Hand-over note after the visit to the field hospital

The hospital wants a remotely driven disinfection robot for its isolation rooms: a spraying arm on a wheeled base that carries its own liquid, and mops the floor as it leaves. Today staff in full suits do this by hand. Expect 20 machines a year.

**Getting about**
- It passes between beds 600 mm apart with the arm pointing ahead, climbs 1:12 ramps with a full tank, and drives at 0.35 m/s or more.
- Two porters lift it into a van: at most 55 kg without liquid.
- It runs an hour between charges.
- Their stores hold swivel castors 100 mm high. They want those used.

**Spraying and mopping**
- At least 10 litres usable per fill, as mist at 5 bar, 0.25 l/min or more. It is filled without taking the tank out.
- Nozzles work from 0.5 to 1.1 m above the floor. Over a 0.6 m high bed they reach 0.5 m past the machine's front and either side.
- The spray head must bear another 0.3 kg for later equipment.
- The mopped strip is at least 450 mm wide. Staff change the pad without tools.

**Safety and surroundings**
- Chlorine mist settles on everything, and the machine is wiped down daily.
- If somebody leans on the spray head with 70 N, arm right out and tank empty, it must not tip.
- It stops when the radio link is lost, and when its front touches anything.

**Price**
Material and bought parts should stay under €4,000 a machine.

**Who makes it**
A small stainless sheet-metal workshop, with two fitters for assembly. Twenty machines can't pay for injection moulds, and their press brake can't fold deep, narrow U shapes.

---

## What a leaning hand and a full tank ask for

**1. Load cases.** The arm is worst off when it points ahead with its nozzles furthest out, the tank empty, 0.3 kg added and 70 N pressing down. The ramp is worst with a full tank. I plan on 40 kg dry; adding up the groups gives up to 46 kg, so I calculate with 46, and 58 kg when full.

## Reaching over a bed, yet through a gap

**2. Two links on a slewing turret.** A mast with a sliding boom would need 600 mm of guide rail in chlorine mist. Its boom would be at least 770 mm long (270 mm half width plus 500), and could not draw in near a wall. Two links turn on bearings, with no long guide to keep clean. The lower link is 465 mm and the boom 606. With the link 30° forward and the boom level, the nozzles stand about 850 mm from the slew axis.

**3. Screw actuators, not joint motors.** With the boom estimated at 1.4 kg and the head at 0.5, the elbow needs 9.81 × (1.4 × 0.235 + 0.8 × 0.666) = 8.5 N m, and the shoulder about 16. A gearmotor in the elbow would add its own weight 465 mm up the arm. A NEMA 23 stepper on a Tr12 × 3 screw, at half its holding torque, pushes with 0.275 × 2π/0.003 × 0.34 = 196 N.
- Shoulder: shortest lever 142 mm, so 28 N m.
- Elbow: shortest lever 92 mm, so 18 N m.

At 34 % efficiency the screws hold without brakes. Ready-made stainless actuators with feedback would take too much of the €4,000, so we make these from tube around catalogue motors.

**4. Plate trusses.** Each link is two 304 plates with triangular windows: 2.5 mm below, 2 mm in the boom. The 70 N lean, with dead weight, puts 52 N m on the boom beside the elbow, where two screw holes leave a section modulus of 1,300 mm³: 40 MPa. It also pulls the rear screw with about 600 N, which is 42 MPa in its 3 mm cross pin (two sections of 7.1 mm²). In the 6 mm pivot bolt at its foot, 300 N a side on a 10 mm overhang make 300 × 10/21.2 = 141 MPa; soft stainless steel yields at about 200.

**5. Tilting head.** A 360 mm bar carries four nozzles. A waterproof hobby servo on the boom turns it through a tie rod. It needs 0.8 × 9.81 × 0.06 = 0.5 N m of the servo's rated 1.1.

**6. Slewing that gives way.** A worm gearmotor drives the spindle through a 15 : 60 belt. The gear could give 3.5 × 4 = 14 N m; the belt limits the rating to 7. On the ramp the arm's 15 N m of dead moment asks for 15 × 0.083 = 1.2. A worm can't be pushed back, so a knock on the long arm could break it. A friction clutch therefore slips at 10.5 N m, or 12 N at the bar. A sensor on the spindle itself still knows the angle afterwards. Two stainless 6006 bearings 50 mm apart take the tilting moment: (70 × 0.854 + 15)/0.05 = 1.5 kN each.

## Staying on four wheels

**7. Axle ahead of the turret, batteries behind.** The drive axle lies 35 mm ahead of the slew axis, and the castors 543 mm behind the axle. I estimate the centre of mass 168 mm behind the axle in the worst case: 46 × 9.81 × 0.168 = 76 N m, or 93 N at the nozzles; at only 40 kg it would be 81 N. An axle right under the turret would leave about 70 N, with no margin. Lead batteries are cheaper than lithium, and here their 7 kg is useful: 280 mm behind the axle they give 19 of those 76 N m.

**8. Drive.** On the ramp each wheel needs 58 × 9.81 × 0.083 × 0.075/2 = 1.8 N m. The gearmotors give 5, and their spring-applied brakes hold 4. At 320°/s the 150 mm wheels run at 0.42 m/s. The 100 mm castors, on 6 mm pads, put the floor pan at 106 mm.

## Liquid behind, electricity in front

**9. A sealed partition.** Tank, pump and valves stand behind an aluminium partition; batteries and electronics stand in front. Outside surfaces are mainly 304 steel. Two hooded vents air the battery bay.

**10. Tank and mist.** The HDPE tank rises through the deck under a hinged lid, and is filled in place. It holds about 11.9 litres, of which 0.7 lie below the outlet. A 6 bar diaphragm pump, set to 5.6, feeds four nozzles of 0.07 l/min.

**11. Harness.** Leads and hoses leave a plate on the deck, lie in one loose loop behind the turret as slack for slewing, and climb the back of the lower link. Stepper, service and sensor plugs don't mate with each other's sockets.

## Mopping on the way out

**12. Trailing mop.** A 500 mm pad trails from a pivot as the robot backs out. A spring presses it down. A servo lifts it with 57 N on a 7 mm crank: 0.4 N m of 1.1. The sole slides out sideways on a dovetail, and the felt peels off hook tape.

**13. Stopping.** Loss of radio for 0.5 s opens the contactor, and the brakes close. In front, infrared switches slow the robot to 0.15 m/s before a rubber safety edge touches. The brakes then need 0.15²/(2 × 1.8) = 6 mm, plus reaction time, of the edge's 15 mm. Down the ramp with a full tank gravity takes 0.8 of those 1.8 m/s²: 11 mm, which leaves under 0.03 s to react, so the edge must be deeper.

## How twenty a year are made

- Hood, floor, links, brackets: laser-cut and folded sheet. No moulds, and a change costs only a new file.
- Stirrups that hold the steppers: two folded halves welded together, because the whole U is too deep for the brake. The mop bracket (64 mm wide, 56 deep) and the battery straps (about 100 each way) are still drawn in one piece; the workshop must say whether it can fold them, or they are split likewise.
- Frame and bumper: sawn square tube, welded.
- Spindle, axles, housings, hubs, couplings: turned, with related seats bored or turned in one chucking.
- Barrels and rods: bright tube, faced and turned at the ends only.
- Thrust plates, head block, switch block: milled.
- Mudguards: printed in PETG.
- Tank: rotomoulded, the one piece with a mould, and a cheap one. Neck and ports are spin-welded in.
- Bought: motors, servos, bearings, belt, pump, valves, nozzles, sensors, cameras, batteries, wheels, castors.

## Order of assembly, and getting back in

1. Weld frame and hood; press in the nuts.
2. Fit mudguards, wheel drives, castors and bumper.
3. Fit the slew unit, belt and clutch; set the slip torque.
4. Fit batteries, partition with its electronics, and tank; then the mop.
5. Lower the hood, screw it to slew housing and rails, and seal its edge.
6. Screw on the turret; pin in link, boom and actuators.
7. Plug in the harness.

Two hatches, one on each side, reach both bays; two small doors reach the front.

## Verdict on each target

- 600 mm gap: met, 541 mm over the hatch screws.
- 1:12 ramp: met, 1.8 of 5 N m. Speed: met, 0.42 m/s.
- 55 kg: 40 to 46 kg by estimate; to be weighed.
- One hour: to be tested. At an average of 6 A, 12 Ah is two hours on paper, and less in practice.
- Stores' castors: used.
- 10 litres usable: met, about 11. Filling in place: met.
- 5 bar and 0.25 l/min: met on paper, 5 bar and 0.28 l/min; to be tested. The anti-drip valve opens at 0.5 bar and may take that much of the pressure, so the pump is set to 5 + 0.5 + 0.1 for the 1 m climb = 5.6 of its 6 bar. A valve that opens at 1 bar would ask for 6.1, more than the pump gives.
- Nozzle height: met, from below 0.4 to 1.2 m.
- Reach over a bed: met, about 580 mm past the side and 690 past the front.
- 0.3 kg extra: met, included in the torques above.
- 450 mm strip: met, 500. Pad change without tools: met.
- Chlorine: mostly stainless steel, plastics and anodised aluminium outside. The brass nozzles, the painted steppers, the zinc-plated castors, the wheel motors under the floor and the flange bearings' inserts, whose hardened stainless steel chlorine can still pit, need watching; to be tested. The flange bearings, pivot bolts and tie pins carry the arm and its head, and the usual ones, with zinc housings, steel inserts and alloy-steel bolts, would rust. They are stainless throughout, which costs more. The open vents let chlorine in to the electronics too: board and terminals need a protective coating, which isn't in the model yet. Daily wiping isn't shown; it has to be tried on the trusses and the harness, and what a cloth can't reach must be covered.
- 70 N lean: 81 to 93 N by estimated masses; to be tested. The head itself gives way first: 70 × 0.062 = 4.3 N m, against the servo's 3.2 when stalled. That can strip the servo's gears, so its linkage must get a slipping joint.
- Radio loss: provided for; to be tested.
- Front contact: partly missed. The safety edge lies 25 to 45 mm above the floor, so it doesn't feel a bed frame that meets the hood or the arm higher up; there the robot only slows, if the infrared switches see it. A touch-sensitive shield over the hood's front, open at camera, switches, charge socket and vents, and a sprung touch bow ahead of the spray bar must stop it too; their weight goes into the lean and servo sums. What the infrared switches miss is met at 0.42 m/s, so shield, bow and low edge must each give 0.42²/(2 × 1.0) = 88 mm down the ramp, plus reaction.
- €4,000: not costed; material and bought parts must be added up from suppliers' prices before release. Home-made actuators, hobby servos, lead batteries and sheet without moulds serve it.

Trade-offs, and what stays open:
- At the 10 N m that each gearmotor can peak at, the wheels could lift the castors with the centre of mass only 0.25 m up, so the controller ramps starts and stops. In case it fails to, the motor drivers' own current limit, set to 2.8 A, holds each wheel to 5 N m: 2 × 5/0.075 = 133 N lifts the castors, even at only 40 kg, only with the centre of mass 40 × 9.81 × 0.168/133 = 0.5 m up, above the deck.
- As the robot backs out, the drive wheels follow the mop and roll over the wet strip. Nozzles under the floor wash their tyres. Whether wheel tracks on the mopped floor will do is a question to the hospital, not answered yet; if not, the mop must move ahead of the drive axle, so that it passes last.
- The gap between each actuator's switch and its flag can pinch a finger. The room must be empty while the arm works. Angle sensors at shoulder and elbow, like the spindle's, must replace these switches and flags, and nothing on a rod may come nearer to its collar than 25 mm, which spares a finger (ISO 13854). The front rod's cross bolt misses that too: with the link fully forward it comes within 7 mm, so that actuator's barrel, screw and pins have to be laid out anew.
- The hood comes off only after the arm, and its sealant must then be cut and renewed.

## A blind front and a finger trap

The model that follows has neither the shield, bow and deeper edge for the front, nor the angle sensors and wider finger gaps for the arm. Both hold up its release.

design.py (build123d, millimetres) builds the pieces and their assembly, and ends with product, the parts list, where each made piece names the folder of its shop programs. Its other words: bodies: what moves as one, the first standing still; joins: how the copies of a body hold; joints: a tree, each at 0 in the pose drawn; stops: copies that meet at the end of a range; loops: pins that close a linkage; couples: gears, screws, belts and cables; followers: pushed along until they touch; rolls: how it runs on the floor; springs: their two ends; cables: drawn only; order: each copy with the way it comes from, and how far; show: about six seconds of the product at work; along: threaded on before the wire is fixed; yearly: how many are made in a year; spec: the ratings, loads, sizes and flows of such a product; drives: what moves each axis; tools: tool points with their payload. Part 1 of 6:

FILE: design.py
"""Hospital disinfection robot: a wheeled base with tank and mop, and a slewing two-link arm with a tilting spray bar."""

import math
from functools import cache

from build123d import *


# The base faces +y, with the slew axis at x = y = 0. In the arm's frames x points along the reach, and y along the pins.

CLEAR = {3: 3.4, 4: 4.5, 5: 5.5, 6: 6.6}  # clearance holes
CLINCH_HOLE = {3: 4.2, 4: 5.4, 5: 6.4, 6: 8.7}
RIVET_HOLE, RIVET_HEAD, STUD_HOLE = 6, 1, 4  # blind rivet nut and self-clinching stud, M4
FOAM, FOAM_FITTED, STRIP, STRIP_FITTED = 6, 4.2, 8, 5.5  # foam pads and sealing strip: free and squeezed
NYLON_WASHER, PIVOT_SPACER = (6.4, 12, 1.6), (6.4, 12, 2)
LEAD_IN, SUNK_HEAD = 0.5, 11.2  # ISO 10642, M5
EDGE_BREAK, THIN_EDGE_BREAK = 0.3, 0.2  # chamfers on the cut edges of the large flat pieces, the smaller on 1 mm sheet; the edges are drawn square
SEAT_PLAY, JOURNAL_PRESS, END_PLAY = 0.02, 0.01, 0.1  # ball bearings are pressed on their shafts, k5, and slide into their housings, H7

SLEW, LEAN, RISE, DROOP = 35, 9.5, 11, 42

# Hood
HALF_WIDTH, FRONT, CORNER = 265, 85, 30
REAR, SEAM, SKIRT = -565, -240, 104
HOOD_GAP, HOOD_HOLE, HOOD_WASHER = 2, 7, (4.3, 12, 1.6)  # the skirt clears the chassis, and its wide holes take up the weldments' errors
DECK_Z, DECK_T, WALL_T, TOWER_T = 400, 1, 1, 0.8
DECK_UNDER = DECK_Z - DECK_T
DOOR_AT, DOOR, DOOR_T, DOOR_LAP, DOOR_SCREWS = (-27, 287), (106, 150), 1.2, 14, 92
HATCH, HATCH_Z, HATCH_LAP, HATCH_T, MULLION = (322, 254), 261, 16, 1.5, 32  # service hatch on each side
DOOR_TAPE, DOOR_GAP, HATCH_TAPE, HATCH_GAP = (4, 2), 1.4, 3, 2  # foam gaskets, free and squeezed
ENTRY_AT, ENTRY, ENTRY_T, ENTRY_SCREWS, ENTRY_WINDOW = (-188, -35), (100, 185), 4, (84, 168), (76, 152)
SOCKETS = [(x, y) for y in (62, 33, 4, -25, -54) for x in (-28, 0)] + [(28, 4), (28, -25)]
STEPPER_SOCKETS, SERVICE_SOCKETS = ([SOCKETS[k] for k in numbers] for numbers in ((4, 8), (1, 3, 5)))  # each kind takes only its own plugs
SENSOR_SOCKETS = [at for at in SOCKETS if at not in STEPPER_SOCKETS + SERVICE_SOCKETS]
BULKHEADS = [(28, 62), (28, 33)]
TARGET_R, TARGET_ANGLES, TARGET_D, TARGET_T = 121, (259, 274), 20, 4
STOP_AT, REAR_EYES, REAR_CAMERA_AT = (-212, -430), [(-190, 150), (190, 150)], (0, 340)
BREATHER_AT, BREATHER_HOLE = [(-130, z) for z in (375, 180)], 25.3  # M25; air enters low, and carries the batteries' gas out under the deck
CAMERA_AT, FRONT_EYES, BEACON_AT, AERIAL_AT = (130, 340), [(-170, 150), (170, 150)], (190, 365), (215, 300)
SWITCH_AT, CHARGE_AT, BUTTON_HOLE = (190, 315), (190, 268), 22.3  # what is always live stands in the dry bay's front wall; 22 mm panel fittings
TOWER_HALF, TOWER_FRONT, TOWER_CORNER, LID_Z, LID_T = 160, -324, 25, 528, 1
TOWER_REAR, LID_LIP, WELL, WELL_Y = -550, 8, (296, 190), -438  # the tank stands up through the well, and is filled where it stands
HINGE_X, HINGE_L, HINGE_T, KNUCKLE_R, HINGE_HOLES = 104, 64, 1.2, 2.6, [(-25, -19), (0, -12), (25, -19)]

# Chassis
FLOOR_Z, FLOOR_T = 106, 1.5
FLOOR_TOP = FLOOR_Z + FLOOR_T
TUBE, RAIL_WALL, CROSS_WALL, TUBE_R, VENT = 20, 1, 1.2, 2.5, 3.5
RAIL_L, RAIL_X, RAIL_Y = 470, HALF_WIDTH - WALL_T - HOOD_GAP - RIVET_HEAD - TUBE / 2, -295  # the rails end behind the wheels
RAIL_SCREWS = (-205, -85, 85, 205)
CROSS_Y, CROSS_L, POST_X = (40, -158, -508), 2 * RAIL_X - TUBE, 65
STRINGER_X, STRINGER_L = 198, CROSS_Y[0] - CROSS_Y[1] - TUBE  # ties the front tube, which lies between the wheels, to the middle cross tube
FRONT_TUBE_L = 2 * STRINGER_X + TUBE
SLEW_PLATE_Z, SLEW_PLATE_T, SLEW_PLATE_LAP, SLEW_WINDOWS = 386, 5, 4, [(-9, 50), (50, 30)]  # windows: x, width
POST_L = SLEW_PLATE_Z - FLOOR_TOP - TUBE
CASTOR_AT, CASTOR_H, CASTOR_D, CASTOR_TRAIL = [(x, CROSS_Y[2]) for x in (-195, 195)], 100, 75, 30
CASTOR_PLATE, CASTOR_HOLES, CASTOR_T = (67, 77), (51.5, 61.5), 2.5
FLOOR_NOZZLES = [(-100, -546), (100, -546)]  # ahead of the mop as the robot backs out of a room
BODY_NOZZLES = [(-230, -455), (230, -455)]  # under the floor: they wash the underside and the drive tyres
FLOOR_GROMMET, DRAINS, DRAIN = (0, -25), [(x, -412) for x in (-165, -56, 56, 165)], (88, 100)
REAR_DRAIN_AT, REAR_DRAIN = (0, -538), (160, 32)
GROMMET_HOLE, GROMMET_BORE, NOZZLE_HOLE = 20, 15, 12.2

# Wheel drive; x is measured from the middle of the base
AXLE_Y, WHEEL_D, WHEEL_X, WHEEL_W = 35, 150, 230, 32  # the axle lies ahead of the slew axis, so that the base outweighs the arm
WHEEL_SLOT = (37, 156)
GUARD_R, GUARD_T, GUARD_HEEL, GUARD_BROW, GUARD_NOSE, ARCH_GAP = 80, 1.8, 0.8, 20, FRONT + 3 - AXLE_Y, 1.5  # the mudguard's nose stands out through an arch in the front wall
GUARD_LOW, GUARD_LIP = 20 - WHEEL_D / 2, 57  # the nose ends 20 above the ground, in a lip that stands 3 off the tread
ARCH_TOP = WHEEL_D / 2 + GUARD_R + GUARD_T + ARCH_GAP
DRIVE_X, DRIVE_T, DRIVE_W, DRIVE_DROP, DRIVE_BORE = (150, 208), 4, 70, 24, 22
DRIVE_SCREWS = [(x, y) for x in (160, 180) for y in (-28, 28)]
GEARMOTOR_BOSS, GEARMOTOR_PCD, GEARMOTOR_HOLE, GEARMOTOR_SHAFT = (28, 2.5), 35, 4.2, (10, 22)
GEARMOTOR_KEY, GEARMOTOR_KEY_Z, GEARMOTOR_KEY_SINK = (3, 14), 13, 1.8  # DIN 6885
B6001, B6006, B6804 = (12, 28, 8), (30, 55, 13), (20, 32, 7)  # ball bearings: bore, outside, width
AXLE_SEAT, SLEW_SEAT, THRUST_SEAT = (size[1] + SEAT_PLAY for size in (B6001, B6006, B6804))
AXLE_D, SPINDLE_D, COUPLING_D = (size[0] + JOURNAL_PRESS for size in (B6001, B6006, B6804))
CARTRIDGE_D, CARTRIDGE_L, CARTRIDGE_NECK, AXLE_SPACER = 45, 50, 24, (12.2, 16, 8)
CARTRIDGE_X, BEARING_PACK = DRIVE_X[1] - DRIVE_T, 2 * B6001[2] + AXLE_SPACER[2]
PILOT_D, PILOT_END = GEARMOTOR_BOSS[0] + 0.2, GEARMOTOR_BOSS[1] + 0.5 - CARTRIDGE_L  # with play: the gearbox is centred by its shaft, and screwed fast after
# Turned outlines are (diameter, z) or (diameter, z, chamfer), from the low end up
CARTRIDGE_OUT = [(CARTRIDGE_D, -CARTRIDGE_L, LEAD_IN), (CARTRIDGE_D, 0, LEAD_IN)]
CARTRIDGE_BORE = [(PILOT_D, -CARTRIDGE_L, 0.3), (PILOT_D, PILOT_END), (CARTRIDGE_NECK, PILOT_END), (CARTRIDGE_NECK, -BEARING_PACK - END_PLAY),
                  (AXLE_SEAT, -BEARING_PACK - END_PLAY), (AXLE_SEAT, 0, 0.3)]
AXLE_START, AXLE_END, AXLE_HEAD, AXLE_TAP = PILOT_END + 1, WHEEL_X + WHEEL_W / 2 - CARTRIDGE_X - 0.3, 22, 12  # it ends inside the hub, which its screw clamps
WHEEL_SPACER, WHEEL_INSERT = (*AXLE_SPACER[:2], WHEEL_X - WHEEL_W / 2 - CARTRIDGE_X), 19
AXLE_OUT = [(AXLE_HEAD, AXLE_START, LEAD_IN), (AXLE_HEAD, -BEARING_PACK - 1, LEAD_IN), (AXLE_SPACER[1], -BEARING_PACK - 1), (AXLE_SPACER[1], -BEARING_PACK),
            (AXLE_D, -BEARING_PACK), (AXLE_D, 0), (B6001[0] - 0.03, 1), (B6001[0] - 0.03, AXLE_END, LEAD_IN)]
AXLE_KEY, AXLE_KEY_Z, AXLE_KEY_SINK = (4, 25), 23.5, 2.5  # DIN 6885 key: width, length; 53 MPa in the hub's steel insert at 10 N m
AXLE_SOCKET, BUSH_PRESS = (16, 19), 0.03  # the motor's shaft plugs into a reamed bush, which roofs the key and takes its side force
KEYWAY_DEPTH = {3: 1.4, 4: 1.8, 5: 2.3}  # DIN 6885, in the hub

# Bumper; places are (y, z) from the axle
BUMPER_AT, BUMPER_L, BUMPER_WALL, EDGE_DEPTH = (94, -40), 500, 1.5, 25  # its safety edge gives 15, and the robot stops in 10 from 0.15 m/s
BUMPER_ARM_T, BUMPER_SCREWS, BUMPER_LAND = 4, [(29, 0), (29, 14)], 6

# Mop; its own frame lies on the pivot, with the pad on the floor. The pad trails as the robot backs, pressed down by a spring.
# A pin on the servo's horn lifts it by the arm's tail, and swings clear to let it float
MOP_PIVOT, MOP_TRAIL, MOP_T, MOP_AXLE_D, MOP_AXLE_HOLE = (-290, 62), 150, 2, 8, 8.1
MOP_BRACKET_HALF, MOP_BRACKET_Y, MOP_BRACKET_DROP, MOP_SLEEVE = 32, (-72, 26), 12, (8.2, 12, 18)
MOP_SCREWS, MOP_WINDOW, MOP_WINDOW_Y = [(x, y) for x in (-14, 14) for y in (-13, 17)], (42, 30), -42
MOP_IN = MOP_BRACKET_HALF + MOP_SLEEVE[2] + 0.2
MOP_TAIL, MOP_FOOT, MOP_FOOT_Z, MOP_TAB = (-63, 9), 35, -19, (40, 12)  # tail: end, upper edge. Tab: width, depth under the swivel
MOP_SERVO_AT, HORN_PCD, LIFT_PIN, CRANK_SWING = (-50, 8), 14, (4, 5), 160
MOP_LIFT, MOP_SAG = (math.degrees(math.asin((MOP_TAIL[1] + (LIFT_PIN[0] + s * HORN_PCD) / 2) / math.hypot(*MOP_SERVO_AT)) + math.atan(MOP_SERVO_AT[1] / MOP_SERVO_AT[0]))
                     for s in (1, -1))  # the arm's angles at the pin's two dead centres
SPRING_POSTS, SPRING_POST_L, SPRING_POST_HOLE = {"arm": (-55, 0), "bracket": (15, 32)}, 12, 5.1
SPRING_WIRE, SPRING_D, SPRING_COILS, SPRING_FREE = 1.8, 13, 22, 56  # 3 N/mm: 62 N with the pad down, for 15 N on the floor with the mop's weight
SOLE, SOLE_T, SOLE_RAMP, RAMP_ANGLE, RAMP_R, TAPE_T, PAD_T = (500, 60), 1.2, 24, 40, 10, 1.6, 8
# The sole hangs on a dovetail track. It is drawn out to the right by its grip, at the skirt's edge, and the pad is changed in the hand
TRACK_T, TRACK_CROWN, TRACK_H, TRACK_PLAY, GRIP = 0.8, 20, 8, 0.3, (40, 22)
TRACK_FOOT = TRACK_CROWN / 2 + TRACK_H - TRACK_T - TRACK_PLAY
GUIDE_X, GUIDE_L, GUIDE_FOOT, GUIDE_LIP = 150, 50, 7, 5.5
PLUNGER_X, PLUNGER_L, PLUNGER_BALL, PLUNGER_STROKE, PLUNGER_NUT = -125, 16, 4.5, 1.5, (13, 4)  # M8; it balances the grip
DETENT_HOLE = 3  # the ball lets go at about 30 N
BALL_OUT = TRACK_PLAY + (PLUNGER_BALL - math.sqrt(PLUNGER_BALL ** 2 - DETENT_HOLE ** 2)) / 2
SADDLE, SADDLE_T, SADDLE_EYE, SWIVEL_Z, SWIVEL_ROLL = (46, 50), 1.5, 8, -28, 5  # the sole rolls on a shoulder screw until the tabs meet the saddle
SOLE_TOP = PAD_T + TAPE_T + SOLE_T - MOP_PIVOT[1]

# Partition and what it carries; places are (x, z)
PANEL_Y, PANEL_T, PANEL_HALF, PANEL_TOP, PANEL_FOOT = -345, 3, HALF_WIDTH - WALL_T - STRIP_FITTED, DECK_UNDER - STRIP_FITTED, 22
PANEL_NOTCH, END_SEAL, NOTCH_SEAL = (RAIL_X - TUBE / 2 - 1, FLOOR_TOP + TUBE + 1), 20, 10  # the notches clear the rails
PANEL_SCREWS, PANEL_SCREW_Y, PANEL_GROMMETS = (-200, -70, 70, 200), PANEL_Y + 15, [(-140, 212), (140, 212), (-130, 238), (-238, 150)]
HATCH_AT = (PANEL_Y + PANEL_T / 2, HATCH_Z)
STAY_W, STAY_END, STAY_TOE, STAY_SLIDE = 44, -150, 361, 3  # ties the partition's top to the slew plate
STAY_STUDS, STAY_SCREWS = [(x, 370) for x in (-12, 12)], [(x, -160) for x in (-12, 12)]
BOARD_AT, BOARD, BOARD_T, BOARD_GAP = (0, 300), (170, 120), 1.6, 9
BOARD_HOLES = [(x, s * y) for x, y in ((-80, 55), (0, 40), (80, 55)) for s in (-1, 1)]
MODULE_EAR = 3.4
MODULES = {  # length, height, depth, screw pitch, places
    "Stepper driver": (96, 56, 33, 88, [(-185, 345), (-185, 280)]),
    "Motor driver": (64, 50, 40, 56, [(130, 350), (205, 350), (130, 290)]),
    "Contactor": (64, 40, 45, 56, [(205, 296)]),
    "Fuse block": (64, 40, 30, 56, [(205, 249)]),
    "Distribution block": (64, 24, 24, 56, [(130, 246)]),
    "Receiver": (64, 24, 16, 56, [(0, 220)]),
}
MANIFOLD_AT, MANIFOLD_L, MANIFOLD_PITCH, VALVE_AT, VALVE_PORT = (-195, 236.5), 140, 152, (-50, 0, 50), (26, 8, 12)  # port: reach, offset, height
PUMP_AT, PUMP_HOLES, PUMP_FOOT = (195, 200), (60, 40), 7
TANK, TANK_WALL, TANK_R, NECK_D, NECK_H, NECK_MOUTH = (230, 150, 380), 3, 10, 70, 24, 50  # 12 l
OUTLET_Z, FLOAT_Z, COCK_AT = 24, 68, (56, -25)  # the switch warns with 1.2 l left above the strainer; the cock drains the rest
PORT_HOLE, PORT_D, PORT_BOSS = 20, 26, 9
PORT_L = PORT_BOSS + TANK_WALL
TANK_Y = PANEL_Y - TANK[1] / 2
STRAP_Z, STRAP_W, STRAP_T, STRAP_FOOT, STRAP_PLAY, STRAP_PAD = 320, 25, 1.5, 22, 2, (80, 20)
WAIST_DEEP, WAIST_W, TANK_PAD, SIDE_PAD = 5, 24, (180, 20), (100, 20, 3)  # the tank's strap lies in a moulded waist, on three foam pads
WAIST = (TANK[0] - 2 * WAIST_DEEP, TANK[1] - WAIST_DEEP)  # its width, and its reach from the partition
BATTERY, BATTERY_POLES, BATTERY_BAND = (98, 151, 95), [(-35, 60), (35, 60)], (3, 20)  # band: foam tape round the foot
BATTERY_AT = [(x, (PANEL_Y + PANEL_FOOT + CROSS_Y[1] - TUBE / 2) / 2) for x in (-75, 75)]  # between the partition's foot and the cross tube
BOARD_PLUGS = {  # the middle of each socket on the controller board
    **{name: (63 - 14 * k, 51) for k, name in enumerate(("service serial", "service debug", "service power", "front home", "rear home", "slew home",
                                                         "near eye", "middle eye", "far eye", "head servo"))},
    **{name: (76, 34 - 17 * k) for k, name in enumerate(("front stepper", "rear stepper", "float", "stop", "valves"))},
    **{name: (-76, 36 - 18 * k) for k, name in enumerate(("left driver", "right driver", "slew driver", "camera", "contactor"))},
    **{name: (60 - 16 * k, -51) for k, name in enumerate(("slew encoder", "left encoder", "right encoder", "mop servo", "receiver"))},
    "pump": (-30, -50), "supply": (-55, -50), "brakes": (-24, 0), "charge": (62, 26), "rear camera": (-62, 28), "left rear eye": (18, 31), "right rear eye": (4, 31),
    "left front eye": (32, 31), "right front eye": (46, 31), "edge": (50, 13), "slew angle": (50, 4), "beacon": (52, -12),
}

# Slew unit
FOOT_Z, FOOT_T = 408, 5
FOOT_TOP = FOOT_Z + FOOT_T
HOUSING_Z = SLEW_PLATE_Z + SLEW_PLATE_T
HOUSING_D, HOUSING_LIP, HOUSING_RIM, HOUSING_PCD, HOUSING_TOP, BEARING_SPAN = 68, 76, 108, 86, 15, 50
SEAL, SLEW_SPACER = (55, 68, 8), (31, 35, BEARING_SPAN - B6006[2])
SEAL_Z = HOUSING_TOP - SEAL[2]
HOUSING_END, HOUSING_FLANGE = -BEARING_SPAN - B6006[2], DECK_UNDER - HOUSING_Z  # the deck is screwed down on the flange, which sets its gap to the turret
HOUSING_OUT = [(HOUSING_D, HOUSING_END, 1), (HOUSING_D, 0), (HOUSING_RIM, 0, LEAD_IN), (HOUSING_RIM, HOUSING_FLANGE, LEAD_IN), (HOUSING_LIP, HOUSING_FLANGE), (HOUSING_LIP, HOUSING_TOP, LEAD_IN)]
HOUSING_BORE = [(SLEW_SEAT, HOUSING_END, LEAD_IN), (SLEW_SEAT, END_PLAY - BEARING_SPAN), (49, END_PLAY - BEARING_SPAN), (49, -B6006[2]), (SLEW_SEAT, -B6006[2]),
                (SLEW_SEAT, 0, LEAD_IN), (58, 0), (58, SEAL_Z), (SEAL[1], SEAL_Z), (SEAL[1], HOUSING_TOP, LEAD_IN)]
SLEW_RANGE, STOP_R, STOP_PIN, STOP_PIN_Z, STOP_HEAD = [-127, 57], 48, (6, 12), DECK_Z + 2, 10  # a pin under the foot plate meets the heads of two deck screws
STOP_REACH = 2 * math.degrees(math.asin((STOP_PIN[0] + STOP_HEAD) / 4 / STOP_R))
DECK_ANGLES = (270 + SLEW + SLEW_RANGE[0] - STOP_REACH, 270 + SLEW + SLEW_RANGE[1] + STOP_REACH, 90)
SPINDLE_TOP, SPINDLE_PILOT, SPINDLE_PCD, SPINDLE_TAIL, PULLEY_TOP = FOOT_Z - HOUSING_Z, 12, 44, 15, -69.5
PULLEY_HUB, PULLEY_RIM, PULLEY_FACE = 7, 1.5, 11
PULLEY_L = PULLEY_HUB + 2 * PULLEY_RIM + PULLEY_FACE
# Slip clutch: the large pulley runs on a bush between two linings and two keyed plates. Three disc springs press them with 710 N,
# for 2 x 0.3 x 710 N x 24.8 mm = 10.5 N m; the nut is set until the arm gives way at that
LINING, CLUTCH_T, CLUTCH_SPIGOT, CLUTCH_BUSH = (40, 58, 2), 3, 8, (25, 28, 12)  # lining and bush: bore, outside, width
DISC_SPRING, DISC_FREE, DISC_FITTED, DISCS = (12.2, 25, 0.9), 1.6, 1.2, 3  # DIN 2093 B 25
CLUTCH_TOP, CLUTCH_END = PULLEY_TOP - PULLEY_HUB + LINING[2] + CLUTCH_T, PULLEY_TOP - PULLEY_L - LINING[2] - CLUTCH_T
CLUTCH_OUT = [(LINING[1], 0, 0.3), (LINING[1], CLUTCH_T), (LINING[0] - 0.1, CLUTCH_T), (LINING[0] - 0.1, CLUTCH_T + LINING[2] / 2, 0.3),
              (CLUTCH_BUSH[0] - 0.05, CLUTCH_T + LINING[2] / 2), (CLUTCH_BUSH[0] - 0.05, CLUTCH_T + CLUTCH_SPIGOT, LEAD_IN)]
CLUTCH_THREAD, TAIL_END, SPINDLE_END = 12, CLUTCH_END + 1, -116
MAGNET, MAGNET_GAP, ANGLE_SENSOR, ANGLE_SCREWS = (6, 2.5), 1.5, (26, 10), [(0, -8), (0, 8)]  # the sensor reads the spindle itself, beyond the clutch
MAGNET_SEAT, ANGLE_Z = (MAGNET[0] + 0.1, MAGNET[1]), HOUSING_Z + SPINDLE_END - MAGNET_GAP - ANGLE_SENSOR[1]
HANGER_X, HANGER_W, HANGER_T, HANGER_SCREWS = (-13, 52, 78), 28, 3, [(70, -8), (70, 8)]  # its tip, leg and foot
SPINDLE_OUT = [(CLUTCH_THREAD, SPINDLE_END, 1), (CLUTCH_THREAD, TAIL_END), (SPINDLE_TAIL - 0.03, TAIL_END, LEAD_IN), (SPINDLE_TAIL - 0.03, CLUTCH_TOP),
               (SPINDLE_D, CLUTCH_TOP, 1), (SPINDLE_D, 0), (36, 0), (36, SEAL_Z - 1),
               (SEAL[0], SEAL_Z - 1, 1), (SEAL[0], SPINDLE_TOP, LEAD_IN), (SPINDLE_PILOT - 0.05, SPINDLE_TOP), (SPINDLE_PILOT - 0.05, SPINDLE_TOP + 3.5, LEAD_IN)]
SPINDLE_GROOVE = (28.6, 1.6)  # DIN 471, 30 x 1.5
SPINDLE_KEY, SPINDLE_KEY_Z, SPINDLE_KEY_SINK = (5, 20), (CLUTCH_TOP + TAIL_END) / 2, 3  # DIN 6885
BELT_PITCH, BELT_TEETH, BELT_W, BIG_TEETH, SMALL_TEETH, BELT_SPAN = 5, 80, 9, 60, 15, 99.75  # HTD 5M
WORM_HOLES, WORM_FLAT = [(x, y) for x in (-35, 13) for y in (-15, 15)], 3
WORM_POSTS, WORM_POST_L, WORM_PLATE_T, WORM_SLIDE = [(x, y) for x in (-45, 27) for y in (-28, 28)], 60, 3, 4
WORM_Z = SLEW_PLATE_Z - WORM_POST_L
STEADY_POSTS, STEADY_L, F688 = WORM_HOLES[:2] + WORM_HOLES[3:], 25, (8, 16, 5)  # a bearing beyond the small pulley takes two thirds of the belt's pull
STEADY_SEAT = F688[1] + SEAT_PLAY  # the bearing is pressed on its stub, and the plate slides over it up to the flange

# Turret
FOOT_HALF, FOOT_BACK, FOOT_NOSE = 105, -84, 30
SHOULDER, FRONT_PIVOT = (-47, 452), (116, 450)
CHEEK_Y, CHEEK_T, CHEEK_W, CHEEK_H, GUSSET, GUSSET_TOP = 29, 3, 60, 72, 56, 9
CLEVIS_HALF, CLEVIS_T, CLEVIS_X, CLEVIS_LOW, EYE_R = 30, 2, (55, 127), 15, 11
PIVOT_BOLT, PIVOT_HOLE, PIVOT_L = 6, 6.1, 70  # ISO 7379 shoulder screw
BLOCK_X, BLOCK_Y, BLOCK, BLOCK_H, BLOCK_SCREWS = -46, 104, (40, 40), 20, [(-13, -14), (13, -14)]
HOME_SWITCH, HOME_GAP, BLOCK_TAP = (0, 8), 2, 12  # the gap to the targets is half the switch's range
SWITCH_FREE = 36  # the foot plate is cut back under the block, out of the switch's field
KFL001 = (12, 48, 38, 5.5, 11.5, 16.5, 7)  # flange bearing: bore, bolt pitch, width, flange, housing and whole height, hole
KFL08 = (8, 36.5, 27, 4, 8.5, 12, 4.8)
PIN_PLAY, PIN_PASS = 0.02, 2

# Lower link; its frame lies on the shoulder, with z toward the elbow
LINK_L, LINK_HALF, LINK_T, LINK_R = 465, 26, 2.5, 32
LINK_IN = LINK_HALF - LINK_T
LINK_TAPER = [(LINK_R, 300), (22, LINK_L), (14, LINK_L + 36)]
TRUSS_Z, TRUSS_HALF, TRUSS_H, TRUSS_BAR = (73, 156, 239), 13.5, 46, 8
LINK_SLOT, LINK_SLOT_Z = (16, 54), 377
LINK_SCREW_X, LOW_SCREWS, HIGH_SCREWS = 24, (50, 96), (143, 169)
LINK_SPACERS, TIE_HOLES = [(18, 401), (-14, 350)], [(x, z) for x in (-15, 15) for z in (116, 202)]
ROD_PIN_Z, ROD_PIN_D, ROD_PIN_TAP = 297, 8, 10
WEB_T, WEB_FLANGE, WEB_LAP = 2, 15, 11
HEEL, LUG_T = (-76, 49), 4
LUG_OUTLINE = [(-16, 38), (-16, 112), (-32, 112), (-43, 59), (HEEL[0] - 9, 59), (HEEL[0] - 9, 38)]
HUB_D, HUB_SPIGOT, HUB_PRESS, HUB_GAP = 22, 16, 0.03, 0.5
HUB_RELIEF = 12.2  # the bore is eased under each spigot, where the press fit closes it
SPACER_D, SPACER_TAP = 8, 9

# Boom; its frame lies on the elbow, with x toward the head
BOOM_L, BOOM_HALF, BOOM_T, TAIL = 606, 20, 2, (-110, -8)
BOOM_IN = BOOM_HALF - BOOM_T
BOOM_OUTLINE = [(-136, -19), (-90, -24), (-30, -32), (100, -32), (280, -26), (420, -21), (598, -17), (633, -10), (633, 10),
                (599, 14), (591, 8), (546, 8), (528, 15), (280, 13), (125, 19), (-5, 19), (-136, 7)]
BOOM_WINDOWS = [((519, -9), -48, 11), ((445, 4), 46, -13), ((395, -12), -48, 14), ((321, 2), 46, -15),  # square corner, length, height
                ((245, -17), -62, 17), ((163, 2), 62, -18), ((120, -19), -62, 17), ((42, 1), 60, -19)]
TAIL_SLOT = [(-35, -16), (-35, -3), (-78, -7), (-78, -15)]
BRIGHT_SCREWS = [(420, 4), (420, -11), (144, 8), (144, -17), (39, 11), (-86, 2)]
YELLOW_SCREWS = [(281, 1), (281, -15), (124, 12), (124, -22), (40, -24), (-35, 6)]

# Actuators; each frame lies on the foot pivot, with z along the rod
STIRRUP_HALF, STIRRUP_T, STIRRUP_W, STIRRUP_TOP, STIRRUP_KNEE, STIRRUP_EYE = 32.5, 2, 60, 74, 32, 10
NEMA_SIDE, NEMA_PITCH, NEMA_PILOT, NEMA_L, NEMA_SHAFT, NEMA_FLAT = 56.4, 47.14, 38.1, 41, 6.35, 2.675  # NEMA 23
THRUST_T, THRUST_BORE, THRUST_RECESS = 15, 29, 2
BARREL_SPIGOT = (31.9, 3)  # enters the bearing's seat: it centres the screw in the barrel, and shuts the bearing in
BEARING_TOP = THRUST_T - BARREL_SPIGOT[1]
MOTOR_Z = STIRRUP_TOP - STIRRUP_T - THRUST_T
BARREL_D, BARREL_WALL, ROD_D, ROD_WALL = 32, 2, 25, 2
COLLAR_D, COLLAR_L, COLLAR_SOCKET, COLLAR_Z = 40, 35, 18, {"front": 189, "rear": 259}
COLLAR_OUT = [(COLLAR_D, 0, LEAD_IN), (COLLAR_D, COLLAR_L, 1.5)]
COLLAR_BORE = [(BARREL_D - 0.1, 0, LEAD_IN), (BARREL_D - 0.1, COLLAR_SOCKET), (ROD_D + 0.2, COLLAR_SOCKET), (ROD_D + 0.2, COLLAR_L, LEAD_IN)]
SWITCH_OFF, SWITCH_TIP, FLAG_Z, EAR_T = 35, {"front": 223.5, "rear": 302.5}, {"front": 282, "rear": 323}, 2
COUPLING_L, COUPLING_SET_Z, COUPLING_PIN_Z, SCREW_TAIL = 41, 18, 35, (8, 12)
SCREW_SOCKET, SCREW_PIN_HOLE = 8.2, 3.1  # the screw rocks on its cross pin, and follows its nut
COUPLING_OUT = [(COUPLING_D, 2.2, LEAD_IN), (COUPLING_D, BEARING_TOP), (23, BEARING_TOP, 0.3), (23, COUPLING_L, LEAD_IN)]
COUPLING_GROOVE = (19, 1.3)  # DIN 471, 20 x 1.2
SCREW_D, SCREW_LEAD, SCREW_L = 12, 3, {"front": 100, "rear": 121}  # Tr12 x 3; the washer on its tip stops the nut short of the collar
NUT_Z, NUT_GUIDE, NUT_L, NUT_THREAD, NUT_RELIEF = {"front": 156, "rear": 118}, 10, 24, 22, (20.4, 2)  # M22 x 1 into the rod
NUT_WORK, NUT_FREE = 14, 16  # length of the Tr thread, and the bore behind it that takes the stop washer
SPANNER_PCD, SPANNER_HOLE = 21, (3, 5)  # for a pin spanner
KNURL = 14  # length of the barrel's knurl under the collar
NUT_OUT = [(27.6, 0, 1), (27.6, NUT_GUIDE, LEAD_IN), (NUT_THREAD, NUT_GUIDE), (NUT_THREAD, NUT_L, 0.8)]
ROD_TAP = 17
ROD_END_D, ROD_END_NECK, ROD_END_TOP, ROD_END_SPIGOT, CROSS_BOLT = 30, 17, 14, 16, 24
ROD_END_OUT = [(20.7, -ROD_END_NECK - ROD_END_SPIGOT, 1), (20.7, -ROD_END_NECK), (ROD_END_D, -ROD_END_NECK, 1), (ROD_END_D, ROD_END_TOP, 2)]

# Head; its frame lies on the tilt pin, with x along the spray
SERVO_AT, SERVO_Y, SERVO_CASE, SERVO_AXIS, SERVO_HOLES, SERVO_EAR, HORN_TOP = (558, 21), 3, (40.4, 20), 10.1, (49.5, 10), 2.5, 16.6
SERVO_MID = SERVO_CASE[0] / 2 - SERVO_AXIS
SERVO_POSTS, SERVO_PLATE_T = [(549, 0), (572, -3)], 3  # with their sleeves the posts tie the boom's sides together at the tip
SERVO_SLEEVE, SERVO_POST_TAP = (4.3, SPACER_D, BOOM_IN - SERVO_Y - SERVO_PLATE_T), 10
SERVO_PLATE = [(538, -9), (582, -9), (597.5, 10), (597.5, 31), (538, 31)]
CRANK, CRANK_ANGLE, LEVER_T, TIE_T, LINK_PIN = 26, 66, 2, 3, (4, 2.5)
BAR_X, BAR_T, BAR_HALF, BAR_Z, BAR_EAR = 62, 1.5, 180, (-18, 8), 10
BAR_FLANGE, BAR_FLANGE_HALF = 14, 155  # stiffens the bar on its far side
NOSE_X = BAR_X - BAR_T
HEAD_HALF, HEAD_R, HEAD_HEEL, HEAD_Z = 11.5, 10, 22, (-24, 0)
HEAD_SCREWS, BAR_SCREWS, BAR_TAP = [(46, -9), (30, -15)], [(-6, -11), (6, -6)], 10
SIDE_EYE, MID_EYE, EYE_HOLE, EYE_LAND = (24, -5), 28, 18.2, 14  # M18 x 1 sensors
TEE_Z, TEE_SCREWS, NOZZLE_Y = -33, [(-7.5, -41), (7.5, -41)], (72, 125)
NOZZLE_Z = sum(BAR_Z) / 2

# Frames of the links
BASE = Location()
ARM = Rot(0, 0, 90 + SLEW)
LINK = ARM * Pos(SHOULDER[0], 0, SHOULDER[1]) * Rot(0, LEAN, 0)
BOOM = LINK * Pos(0, 0, LINK_L) * Rot(0, -LEAN - RISE, 0)
HEAD = BOOM * Pos(BOOM_L, 0, 0) * Rot(0, DROOP, 0)
MOP_MOUNT = Pos(0, *MOP_PIVOT)
MOP = MOP_MOUNT * Rot(MOP_LIFT, 0, 0)


def spot(frame, x=0, y=0, z=0):
    return (frame * Pos(x, y, z)).position


def way(frame, x, y, z):
    return (spot(frame, x, y, z) - frame.position).normalized()


def strut(foot, eye):
    """The frame of an actuator between two pins, and its length."""
    return Location(Plane(foot, x_dir=way(ARM, 0, 1, 0).cross(eye - foot), z_dir=eye - foot)), round((eye - foot).length, 3)


ACTUATOR, SPAN = {}, {}
ACTUATOR["front"], SPAN["front"] = strut(spot(ARM, FRONT_PIVOT[0], 0, FRONT_PIVOT[1]), spot(LINK, z=ROD_PIN_Z))
ACTUATOR["rear"], SPAN["rear"] = strut(spot(LINK, HEEL[0], 0, HEEL[1]), spot(BOOM, TAIL[0], 0, TAIL[1]))
ROD_L = {end: round(SPAN[end] - ROD_END_NECK - NUT_Z[end] - NUT_GUIDE, 1) for end in SPAN}
BARREL_L = {end: COLLAR_Z[end] + COLLAR_SOCKET - MOTOR_Z - BEARING_TOP for end in SPAN}
TIE_ROD_L = math.hypot(BOOM_L - SERVO_AT[0], SERVO_AT[1])
SPRING_X = (MOP_BRACKET_HALF + MOP_IN) / 2
SPRING_ENDS = spot(MOP_MOUNT, SPRING_X, *SPRING_POSTS["bracket"]), spot(MOP, SPRING_X, *SPRING_POSTS["arm"])
SPRING_L = round((SPRING_ENDS[1] - SPRING_ENDS[0]).length, 2)
LOW = (Align.CENTER, Align.CENTER, Align.MIN)
CUT = Mode.SUBTRACT


def polar(radius, degrees):
    return radius * math.cos(math.radians(degrees)), radius * math.sin(math.radians(degrees))


def circle_of(pcd, count, start=0):
    return [polar(pcd / 2, start + 360 * k / count) for k in range(count)]


def grid(size, centre=(0, 0)):
    return [(centre[0] + i * size[0] / 2, centre[1] + j * size[1] / 2) for i in (-1, 1) for j in (-1, 1)]


def octagon(half, front, rear, corner):
    """A plan with cut corners, anticlockwise from the right side."""
    return [(half, front - corner), (half - corner, front), (corner - half, front), (-half, front - corner),
            (-half, rear + corner), (corner - half, rear), (half - corner, rear), (half, rear + corner)]


def bend_radius(t):
    return t if t < 3 else t + 1


def folded(path, t, radius=None):
    """The section of a folded sheet: one face follows the path, and the metal lies to its left."""
    face = [Vector(p) for p in path]
    runs = [(b - a).normalized() for a, b in zip(face, face[1:])]
    pairs = list(zip([runs[0], *runs], [*runs, runs[-1]]))
    back = [p + Vector(-a.Y - b.Y, a.X + b.X) * (t / (1 + a.dot(b))) for p, (a, b) in zip(face, pairs)]
    radius = radius or bend_radius(t)
    with BuildSketch() as section:
        Polygon(*face, *back[::-1], align=None)
        for p, q, (a, b) in list(zip(face, back, pairs))[1:-1]:
            outer, inner = (p, q) if a.cross(b).Z > 0 else (q, p)
            fillet(section.vertices().sort_by_distance(outer)[0], radius + t)
            fillet(section.vertices().sort_by_distance(inner)[0], radius)
    return section.sketch


def rounded(points, radius):
    with BuildSketch() as shape:
        Polygon(*points, align=None)
        fillet(shape.vertices(), radius)
    return shape.sketch


def lobes(a, ra, b, rb):
    """Two round ends joined by their tangents."""
    heading = math.degrees(math.atan2(b[1] - a[1], b[0] - a[0]))
    open_by = math.degrees(math.acos((ra - rb) / math.dist(a, b)))
    touch = lambda c, r, side: Vector(c) + Vector(polar(r, heading + side * open_by))
    with BuildSketch() as shape:
        Polygon(touch(a, ra, -1), touch(b, rb, -1), touch(b, rb, 1), touch(a, ra, 1), align=None)
        for centre, radius in ((a, ra), (b, rb)):
            with Locations(centre):
                Circle(radius)
    return shape.sketch


def chamfered(outline, bore=False):
    """A turned outline with its chamfers drawn out as points."""
    points = []
    for k, (d, z, *edge) in enumerate(outline):
        if not edge:
            points.append((d, z))
            continue
        face = (d + (2 if bore else -2) * edge[0], z)
        starts = k == 0 or outline[k - 1][1] == z
        points += [face, (d, z + edge[0])] if starts else [(d, z - edge[0]), face]
    return points


def turned(outline, bore=None):
    """Half the section of a turned piece, in the XZ plane."""
    inside = chamfered(bore, True) if bore else [(0, outline[0][1]), (0, outline[-1][1])]
    with BuildSketch(Plane.XZ) as section:
        Polygon(*[(d / 2, z) for d, z in chamfered(outline) + inside[::-1]], align=None)
    return section.sketch


def plain(d, low, high, edge=LEAD_IN):
    return [(d, low, edge), (d, high, edge)]


def holes(points, d):
    """Round holes in the sketch that is being drawn."""
    with Locations(*points):
        Circle(d / 2, mode=CUT)


def drilled(plane, points, d, depth, both=False):
    """Round holes into the piece that is being built, along the plane's normal."""
    extrude(Sketch([(plane * Pos(*p) * Face(Wire.make_circle(d / 2))) for p in points]), depth, dir=plane.z_dir, both=both, mode=CUT)


def blind(plane, points, thread, depth):
    """Blind tapped holes along the plane's normal: the thread, then the tap drill's run-out and point."""
    core = thread - PITCH[thread]
    end = depth + 3 * PITCH[thread]
    for p in points:
        outline = [(0, 0), (thread / 2, 0), (thread / 2, depth), (core / 2, depth), (core / 2, end), (0, end + 0.3 * core)]
        section = Face(Wire.make_polygon([(r, 0, z) for r, z in outline]))
        add(plane * Pos(*p) * Solid.revolve(section, 360, Axis.Z), mode=CUT)


def broached(bore, width, length):
    """A keyway through the piece that is being built, from z = 0 up, on the +x side of its bore."""
    Box(bore / 2 + KEYWAY_DEPTH[width], width, length, align=(Align.MIN, Align.CENTER, Align.MIN), mode=CUT)


PITCH = {3: 0.5, 4: 0.7, 5: 0.8, 6: 1, 8: 1.25, 12: 1.75}
FLOOR_PLAN = octagon(HALF_WIDTH - WALL_T - HOOD_GAP, FRONT - WALL_T - HOOD_GAP, REAR + WALL_T + HOOD_GAP, CORNER)
SHELL_PLAN = octagon(HALF_WIDTH, FRONT, REAR, CORNER)
TOWER_PLAN = octagon(TOWER_HALF, TOWER_FRONT, TOWER_REAR, TOWER_CORNER)
TOWER_Y = (TOWER_FRONT + TOWER_REAR) / 2
HINGE_AT = [(x, TOWER_FRONT + KNUCKLE_R) for x in (-HINGE_X, HINGE_X)]
LID_SCREWS = [(x + u, y + v) for x, y in HINGE_AT for u, v in HINGE_HOLES]
TARGETS = [polar(TARGET_R, a) for a in TARGET_ANGLES]
DOOR_HOLES = [(DOOR_AT[0] + s * DOOR_SCREWS / 2, DOOR_AT[1]) for s in (-1, 1)]
DECK_SCREWS = [polar(STOP_R, a) for a in DECK_ANGLES]
HOOD_HOLES = [(RAIL_Y + y, FLOOR_TOP + TUBE / 2) for y in RAIL_SCREWS]
HATCH_WINDOW = ((HATCH[0] - MULLION) / 2 - HATCH_LAP, HATCH[1] - 2 * HATCH_LAP)
HATCH_WINDOWS = [(s * (HATCH_WINDOW[0] + MULLION) / 2, 0) for s in (-1, 1)]
HATCH_HOLES = [(i * (HATCH[0] - HATCH_LAP) / 6, j * (HATCH[1] - HATCH_LAP) / 2) for i in (-3, -1, 1, 3) for j in (-1, 0, 1) if j or abs(i) == 3]
HATCH_SCREWS = [(HATCH_AT[0] + u, HATCH_AT[1] + v) for u, v in HATCH_HOLES]
CASTOR_SCREWS = [p for at in CASTOR_AT for p in grid(CASTOR_HOLES, at)]
STRAP_HOLE = STRAP_PLAY + STRAP_T + STRAP_FOOT / 2  # from the side of what is held
BATTERY_SCREWS = [(x + s * (BATTERY[0] / 2 + STRAP_HOLE), y) for x, y in BATTERY_AT for s in (-1, 1)]
TANK_SCREWS = [(s * (WAIST[0] / 2 + STRAP_HOLE), STRAP_Z) for s in (-1, 1)]
MODULE_SCREWS = [(x + s * pitch / 2, z) for *_, pitch, places in MODULES.values() for x, z in places for s in (-1, 1)]
VALVE_SCREWS = [(MANIFOLD_AT[0], MANIFOLD_AT[1] + s * MANIFOLD_PITCH / 2) for s in (-1, 1)]
WET_SCREWS = TANK_SCREWS + VALVE_SCREWS + grid(PUMP_HOLES, PUMP_AT)
DRIVE_NUTS = [(s * x, AXLE_Y + y) for s in (-1, 1) for x, y in DRIVE_SCREWS]
MOP_NUTS = [(x, MOP_PIVOT[0] + y) for x, y in MOP_SCREWS]
PANEL_FIXINGS = [(x, PANEL_SCREW_Y) for x in PANEL_SCREWS]
WORM_POST_AT = [(x, y - BELT_SPAN) for x, y in WORM_POSTS]
FRONT_WEB_Z, REAR_WEB_Z = LOW_SCREWS + HIGH_SCREWS, HIGH_SCREWS
CRANK_PIN = polar(CRANK, CRANK_ANGLE + DROOP)
SERVO_EARS = grid(SERVO_HOLES, (SERVO_MID, 0))
TANK_PORTS = [Pos(-TANK[0] / 2, 0, FLOAT_Z) * Rot(0, -90, 0), Pos(TANK[0] / 2, 0, OUTLET_Z) * Rot(0, 90, 0),
              Pos(*COCK_AT, 0) * Rot(180, 0, 0)]  # float switch, strainer, drain cock; z points outward


# ---- Chassis

def box_tube(wall):
    with BuildSketch() as section:
        RectangleRounded(TUBE, TUBE, TUBE_R)
        RectangleRounded(TUBE - 2 * wall, TUBE - 2 * wall, TUBE_R - wall, mode=CUT)
    return section.sketch


def make_rail():
    with BuildPart() as rail:
        extrude(box_tube(RAIL_WALL), RAIL_L / 2, both=True)
        drilled(Plane.YZ, [(0, z) for z in RAIL_SCREWS], RIVET_HOLE, TUBE)
    return rail.part


def vented_tube(length, wall=CROSS_WALL):
    with BuildPart() as tube:
        extrude(box_tube(wall), length / 2, both=True)
        drilled(Plane.YZ, [(0, 0)], VENT, TUBE)  # lets the air out while it is welded shut
    return tube.part


def make_cross_tube():
    return vented_tube(CROSS_L)


def make_front_tube():
    return vented_tube(FRONT_TUBE_L)


def make_post():
    return vented_tube(POST_L, RAIL_WALL)


def make_stringer():
    return vented_tube(STRINGER_L, RAIL_WALL)


def make_floor():
    with BuildPart() as floor:
        with BuildSketch():
            add(rounded(FLOOR_PLAN, 3))
            with Locations((-WHEEL_X, AXLE_Y), (WHEEL_X, AXLE_Y)):
                RectangleRounded(*WHEEL_SLOT, 3, mode=CUT)
            with Locations(*DRAINS):
                RectangleRounded(*DRAIN, 10, mode=CUT)
            with Locations(REAR_DRAIN_AT):
                RectangleRounded(*REAR_DRAIN, 10, mode=CUT)
            holes(CASTOR_SCREWS, CLINCH_HOLE[6])
            holes(DRIVE_NUTS, CLINCH_HOLE[5])
            holes(MOP_NUTS + BATTERY_SCREWS, CLINCH_HOLE[4])
            holes(PANEL_FIXINGS, CLEAR[4])
            holes([FLOOR_GROMMET], GROMMET_HOLE)
            holes(FLOOR_NOZZLES + BODY_NOZZLES, NOZZLE_HOLE)
        extrude(amount=FLOOR_T)
    return floor.part


def make_castor_pad():
    with BuildPart() as pad:
        with BuildSketch():
            RectangleRounded(CASTOR_PLATE[0] + 4, CASTOR_PLATE[1] + 4, 6)
            RectangleRounded(30, 40, 6, mode=CUT)
            holes(grid(CASTOR_HOLES), CLEAR[6])
        extrude(amount=FLOOR_Z - CASTOR_H)
    return pad.part


def make_slew_plate():
    lap = TUBE / 2 + SLEW_PLATE_LAP
    with BuildPart() as plate:
        with BuildSketch():
            with Locations((0, (CROSS_Y[0] + CROSS_Y[1]) / 2)):
                RectangleRounded(2 * (POST_X + lap), CROSS_Y[0] - CROSS_Y[1] + 2 * lap, 5)
            for x, width in SLEW_WINDOWS:
                with Locations((x, -BELT_SPAN)):
                    RectangleRounded(width, 70, 10, mode=CUT)
            holes([(0, 0)], HOUSING_D + 0.3)
            holes(circle_of(HOUSING_PCD, 4, 45), CLEAR[5])
            holes(WORM_POST_AT, CLEAR[4])
            holes(HANGER_SCREWS, 4)
            with Locations(*STAY_SCREWS):
                SlotCenterToCenter(STAY_SLIDE, CLEAR[4], rotation=90, mode=CUT)
        extrude(amount=SLEW_PLATE_T)
    return plate.part

def make_partition():
    """Parts the wet rear from the dry front; foam strips in the hood close on its top flange and both its ends."""
    with BuildPart() as panel:
        with BuildSketch(Plane.YZ):
            add(folded([(PANEL_Y + PANEL_FOOT, PANEL_TOP), (PANEL_Y, PANEL_TOP), (PANEL_Y, FLOOR_TOP), (PANEL_Y + PANEL_FOOT, FLOOR_TOP)], PANEL_T))
        extrude(amount=PANEL_HALF, both=True)
        with BuildSketch(Plane.XZ):
            with Locations(*[(s * (PANEL_NOTCH[0] + TUBE), PANEL_NOTCH[1] - TUBE) for s in (-1, 1)]):
                RectangleRounded(2 * TUBE, 2 * TUBE, 1)
        extrude(amount=-REAR, mode=CUT)
        face = Plane.XZ.offset(-PANEL_Y - 2 * PANEL_T)
        drilled(face, STAY_STUDS, STUD_HOLE, 3 * PANEL_T)
        drilled(face, MODULE_SCREWS, 3, 3 * PANEL_T)
        drilled(face, [(BOARD_AT[0] - x, BOARD_AT[1] + y) for x, y in BOARD_HOLES], CLINCH_HOLE[3], 3 * PANEL_T)
        drilled(face, WET_SCREWS, CLINCH_HOLE[4], 3 * PANEL_T)
        drilled(face, PANEL_GROMMETS, GROMMET_HOLE, 3 * PANEL_T)
        drilled(Plane.XY.offset(FLOOR_TOP), PANEL_FIXINGS, CLINCH_HOLE[4], PANEL_T)
    return panel.part


def make_partition_stay():
    heel = PANEL_Y + PANEL_T
    with BuildPart() as stay:
        with BuildSketch(Plane.YZ):
            add(folded([(STAY_END, SLEW_PLATE_Z), (heel, SLEW_PLATE_Z), (heel, STAY_TOE)], PANEL_T))
        extrude(amount=STAY_W / 2, both=True)
        with BuildSketch(Plane.XZ.offset(-heel)):
            with Locations(*STAY_STUDS):
                SlotCenterToCenter(STAY_SLIDE, CLEAR[4], rotation=90)
        extrude(amount=-PANEL_T, mode=CUT)
        drilled(Plane.XY.offset(SLEW_PLATE_Z), STAY_SCREWS, CLINCH_HOLE[4], -PANEL_T)
    return stay.part


def hat_strap(width, height):
    """A strap over something of that width and height, with room for a foam pad and a screw foot at each end."""
    half, top = width / 2 + STRAP_PLAY, height + FOAM_FITTED
    toe = half + STRAP_FOOT
    with BuildPart() as strap:
        with BuildSketch(Plane.XZ):
            add(folded([(-toe, 0), (-half, 0), (-half, top), (half, top), (half, 0), (toe, 0)], STRAP_T))
        extrude(amount=STRAP_W / 2, both=True)
        drilled(Plane.XY, [(s * (width / 2 + STRAP_HOLE), 0) for s in (-1, 1)], CLEAR[4], STRAP_T)
    return strap.part


def make_battery_strap():
    return hat_strap(BATTERY[0], BATTERY[2])


def make_tank_strap():
    return hat_strap(*WAIST)


def tank_skin(wall):
    """The tank's outside, or with its wall taken off the room in it."""
    waist = STRAP_Z - FLOOR_TOP
    with BuildPart() as skin:
        for low, high in ((0, waist - WAIST_W / 2), (waist + WAIST_W / 2, TANK[2])):
            with Locations((0, 0, low + wall)):
                Box(TANK[0] - 2 * wall, TANK[1] - 2 * wall, high - low - 2 * wall, align=LOW)
        fillet(skin.edges(), TANK_R - wall)
        with BuildSketch(Plane.XY.offset(waist)):
            RectangleRounded(*[side - 2 * (WAIST_DEEP + wall) for side in TANK[:2]], TANK_R - wall)
        extrude(amount=WAIST_W, both=True)
    return skin.part


def make_tank():
    """Rotomoulded shut; the holes for its spin-welded neck and bosses are cut afterwards."""
    with BuildPart() as tank:
        add(tank_skin(0))
        add(tank_skin(TANK_WALL), mode=CUT)
        drilled(Plane.XY.offset(TANK[2]), [(0, 0)], NECK_MOUTH, -TANK_WALL)
        for port in TANK_PORTS:
            drilled(Plane(port), [(0, 0)], PORT_HOLE, -TANK_WALL)
    return tank.part


# ---- Wheel drive, bumper and mop

def make_drive_bracket():
    """Its origin lies on the axle, in the middle of the base. Its leg shuts the bearings in."""
    top = FLOOR_Z - WHEEL_D / 2
    inner, outer = DRIVE_X
    with BuildPart() as bracket:
        with BuildSketch(Plane.XZ):
            add(folded([(outer, -DRIVE_DROP), (outer, top), (inner, top)], DRIVE_T))
        extrude(amount=DRIVE_W / 2, both=True)
        fillet(bracket.edges().filter_by(Axis.X).group_by(Axis.Z)[0], 24)
        leg = Plane.YZ.offset(CARTRIDGE_X)
        drilled(leg, [(0, 0)], DRIVE_BORE, DRIVE_T)
        drilled(leg, circle_of(GEARMOTOR_PCD, 4, 45), GEARMOTOR_HOLE, DRIVE_T)
        drilled(leg, [(s * y, z) for y, z in BUMPER_SCREWS for s in (-1, 1)], 5, DRIVE_T)
        drilled(Plane.XY.offset(top - DRIVE_T), DRIVE_SCREWS, CLEAR[5], DRIVE_T)
    return bracket.part


def make_axle_housing():
    with BuildPart() as housing:
        revolve(turned(CARTRIDGE_OUT, CARTRIDGE_BORE), Axis.Z)
        drilled(Plane.XY, circle_of(GEARMOTOR_PCD, 4, 45), GEARMOTOR_HOLE, -CARTRIDGE_L)
    return housing.part


def guard_outline(radius):
    """Half an octagon round the wheel, from the floor behind it; in front it hangs down past the floor."""
    foot, low, corner = FLOOR_TOP - WHEEL_D / 2, GUARD_LOW + GUARD_R + GUARD_T - radius, radius * math.tan(math.pi / 8)
    return [(foot - radius * math.sqrt(2), foot), (GUARD_NOSE, foot), (GUARD_NOSE, low), (radius, low), (radius, corner + GUARD_BROW), (corner + GUARD_BROW, radius), (-corner, radius)]


def make_mudguard():
    """Shuts the wheel out of the dry bay, and covers the tread where it stands out in front. Its origin lies in the middle of the wheel."""
    half, outside = WHEEL_SLOT[0] / 2, guard_outline(GUARD_R + GUARD_T)
    with BuildPart() as guard:
        with BuildSketch(Plane.YZ):
            Polygon(*outside, align=None)
        extrude(amount=half + GUARD_T, both=True)
        with BuildSketch(Plane.YZ):
            Polygon(*guard_outline(GUARD_R), align=None)
            Rectangle(GUARD_LIP, GUARD_R, align=(Align.MIN, Align.MAX))
        extrude(amount=half, both=True, mode=CUT)
        split(bisect_by=Plane.XZ.offset(-outside[0][0] - GUARD_HEEL), keep=Keep.BOTTOM)
    return guard.part


def keyway(d, z, key, sink):
    with BuildSketch(Plane.YZ.offset(d / 2 - sink)) as slot:
        with Locations((0, z)):
            SlotOverall(key[1], key[0], rotation=90)
    return slot.sketch


def make_axle():
    with BuildPart() as axle:
        revolve(turned(AXLE_OUT), Axis.Z)
        drilled(Plane.XY.offset(AXLE_START), [(0, 0)], *AXLE_SOCKET)
        chamfer(axle.edges().group_by(Axis.Z)[0].sort_by(SortBy.RADIUS)[0], 0.3)
        blind(Plane((0, 0, AXLE_END), z_dir=(0, 0, -1)), [(0, 0)], 5, AXLE_TAP)
        extrude(keyway(B6001[0], AXLE_KEY_Z, AXLE_KEY, AXLE_KEY_SINK), AXLE_KEY_SINK, mode=CUT)
    return axle.part


BUSH_OUT = plain(AXLE_SOCKET[0] + BUSH_PRESS, 0, AXLE_SOCKET[1])


def make_axle_bush():
    with BuildPart() as bush:
        revolve(turned(BUSH_OUT, plain(GEARMOTOR_SHAFT[0], 0, AXLE_SOCKET[1], 0.3)), Axis.Z)
        broached(GEARMOTOR_SHAFT[0], GEARMOTOR_KEY[0], AXLE_SOCKET[1])
    return bush.part


def make_bumper():
    with BuildPart() as tube:
        extrude(box_tube(BUMPER_WALL), BUMPER_L / 2, both=True)
    return tube.part


def make_bumper_arm():
    """Reaches from the drive bracket's leg, ahead of the axle housing, down to the back of the bumper."""
    (y, low), (_, high) = BUMPER_SCREWS
    back, bottom = (value - TUBE / 2 for value in BUMPER_AT)
    with BuildPart() as arm:
        with BuildSketch(Plane.YZ) as outline:
            Polygon((y - BUMPER_LAND, high + BUMPER_LAND), (y - BUMPER_LAND, low - 2 * BUMPER_LAND), (back - TUBE, bottom + TUBE_R), (back, bottom + TUBE_R),
                    (back, bottom + TUBE - TUBE_R), (y + 2 * BUMPER_LAND, high + BUMPER_LAND), align=None)
            fillet(outline.vertices().filter_by(lambda corner: corner.X < back - 1), 4)
            holes(BUMPER_SCREWS, CLEAR[5])
        extrude(amount=BUMPER_ARM_T / 2, both=True)
    return arm.part
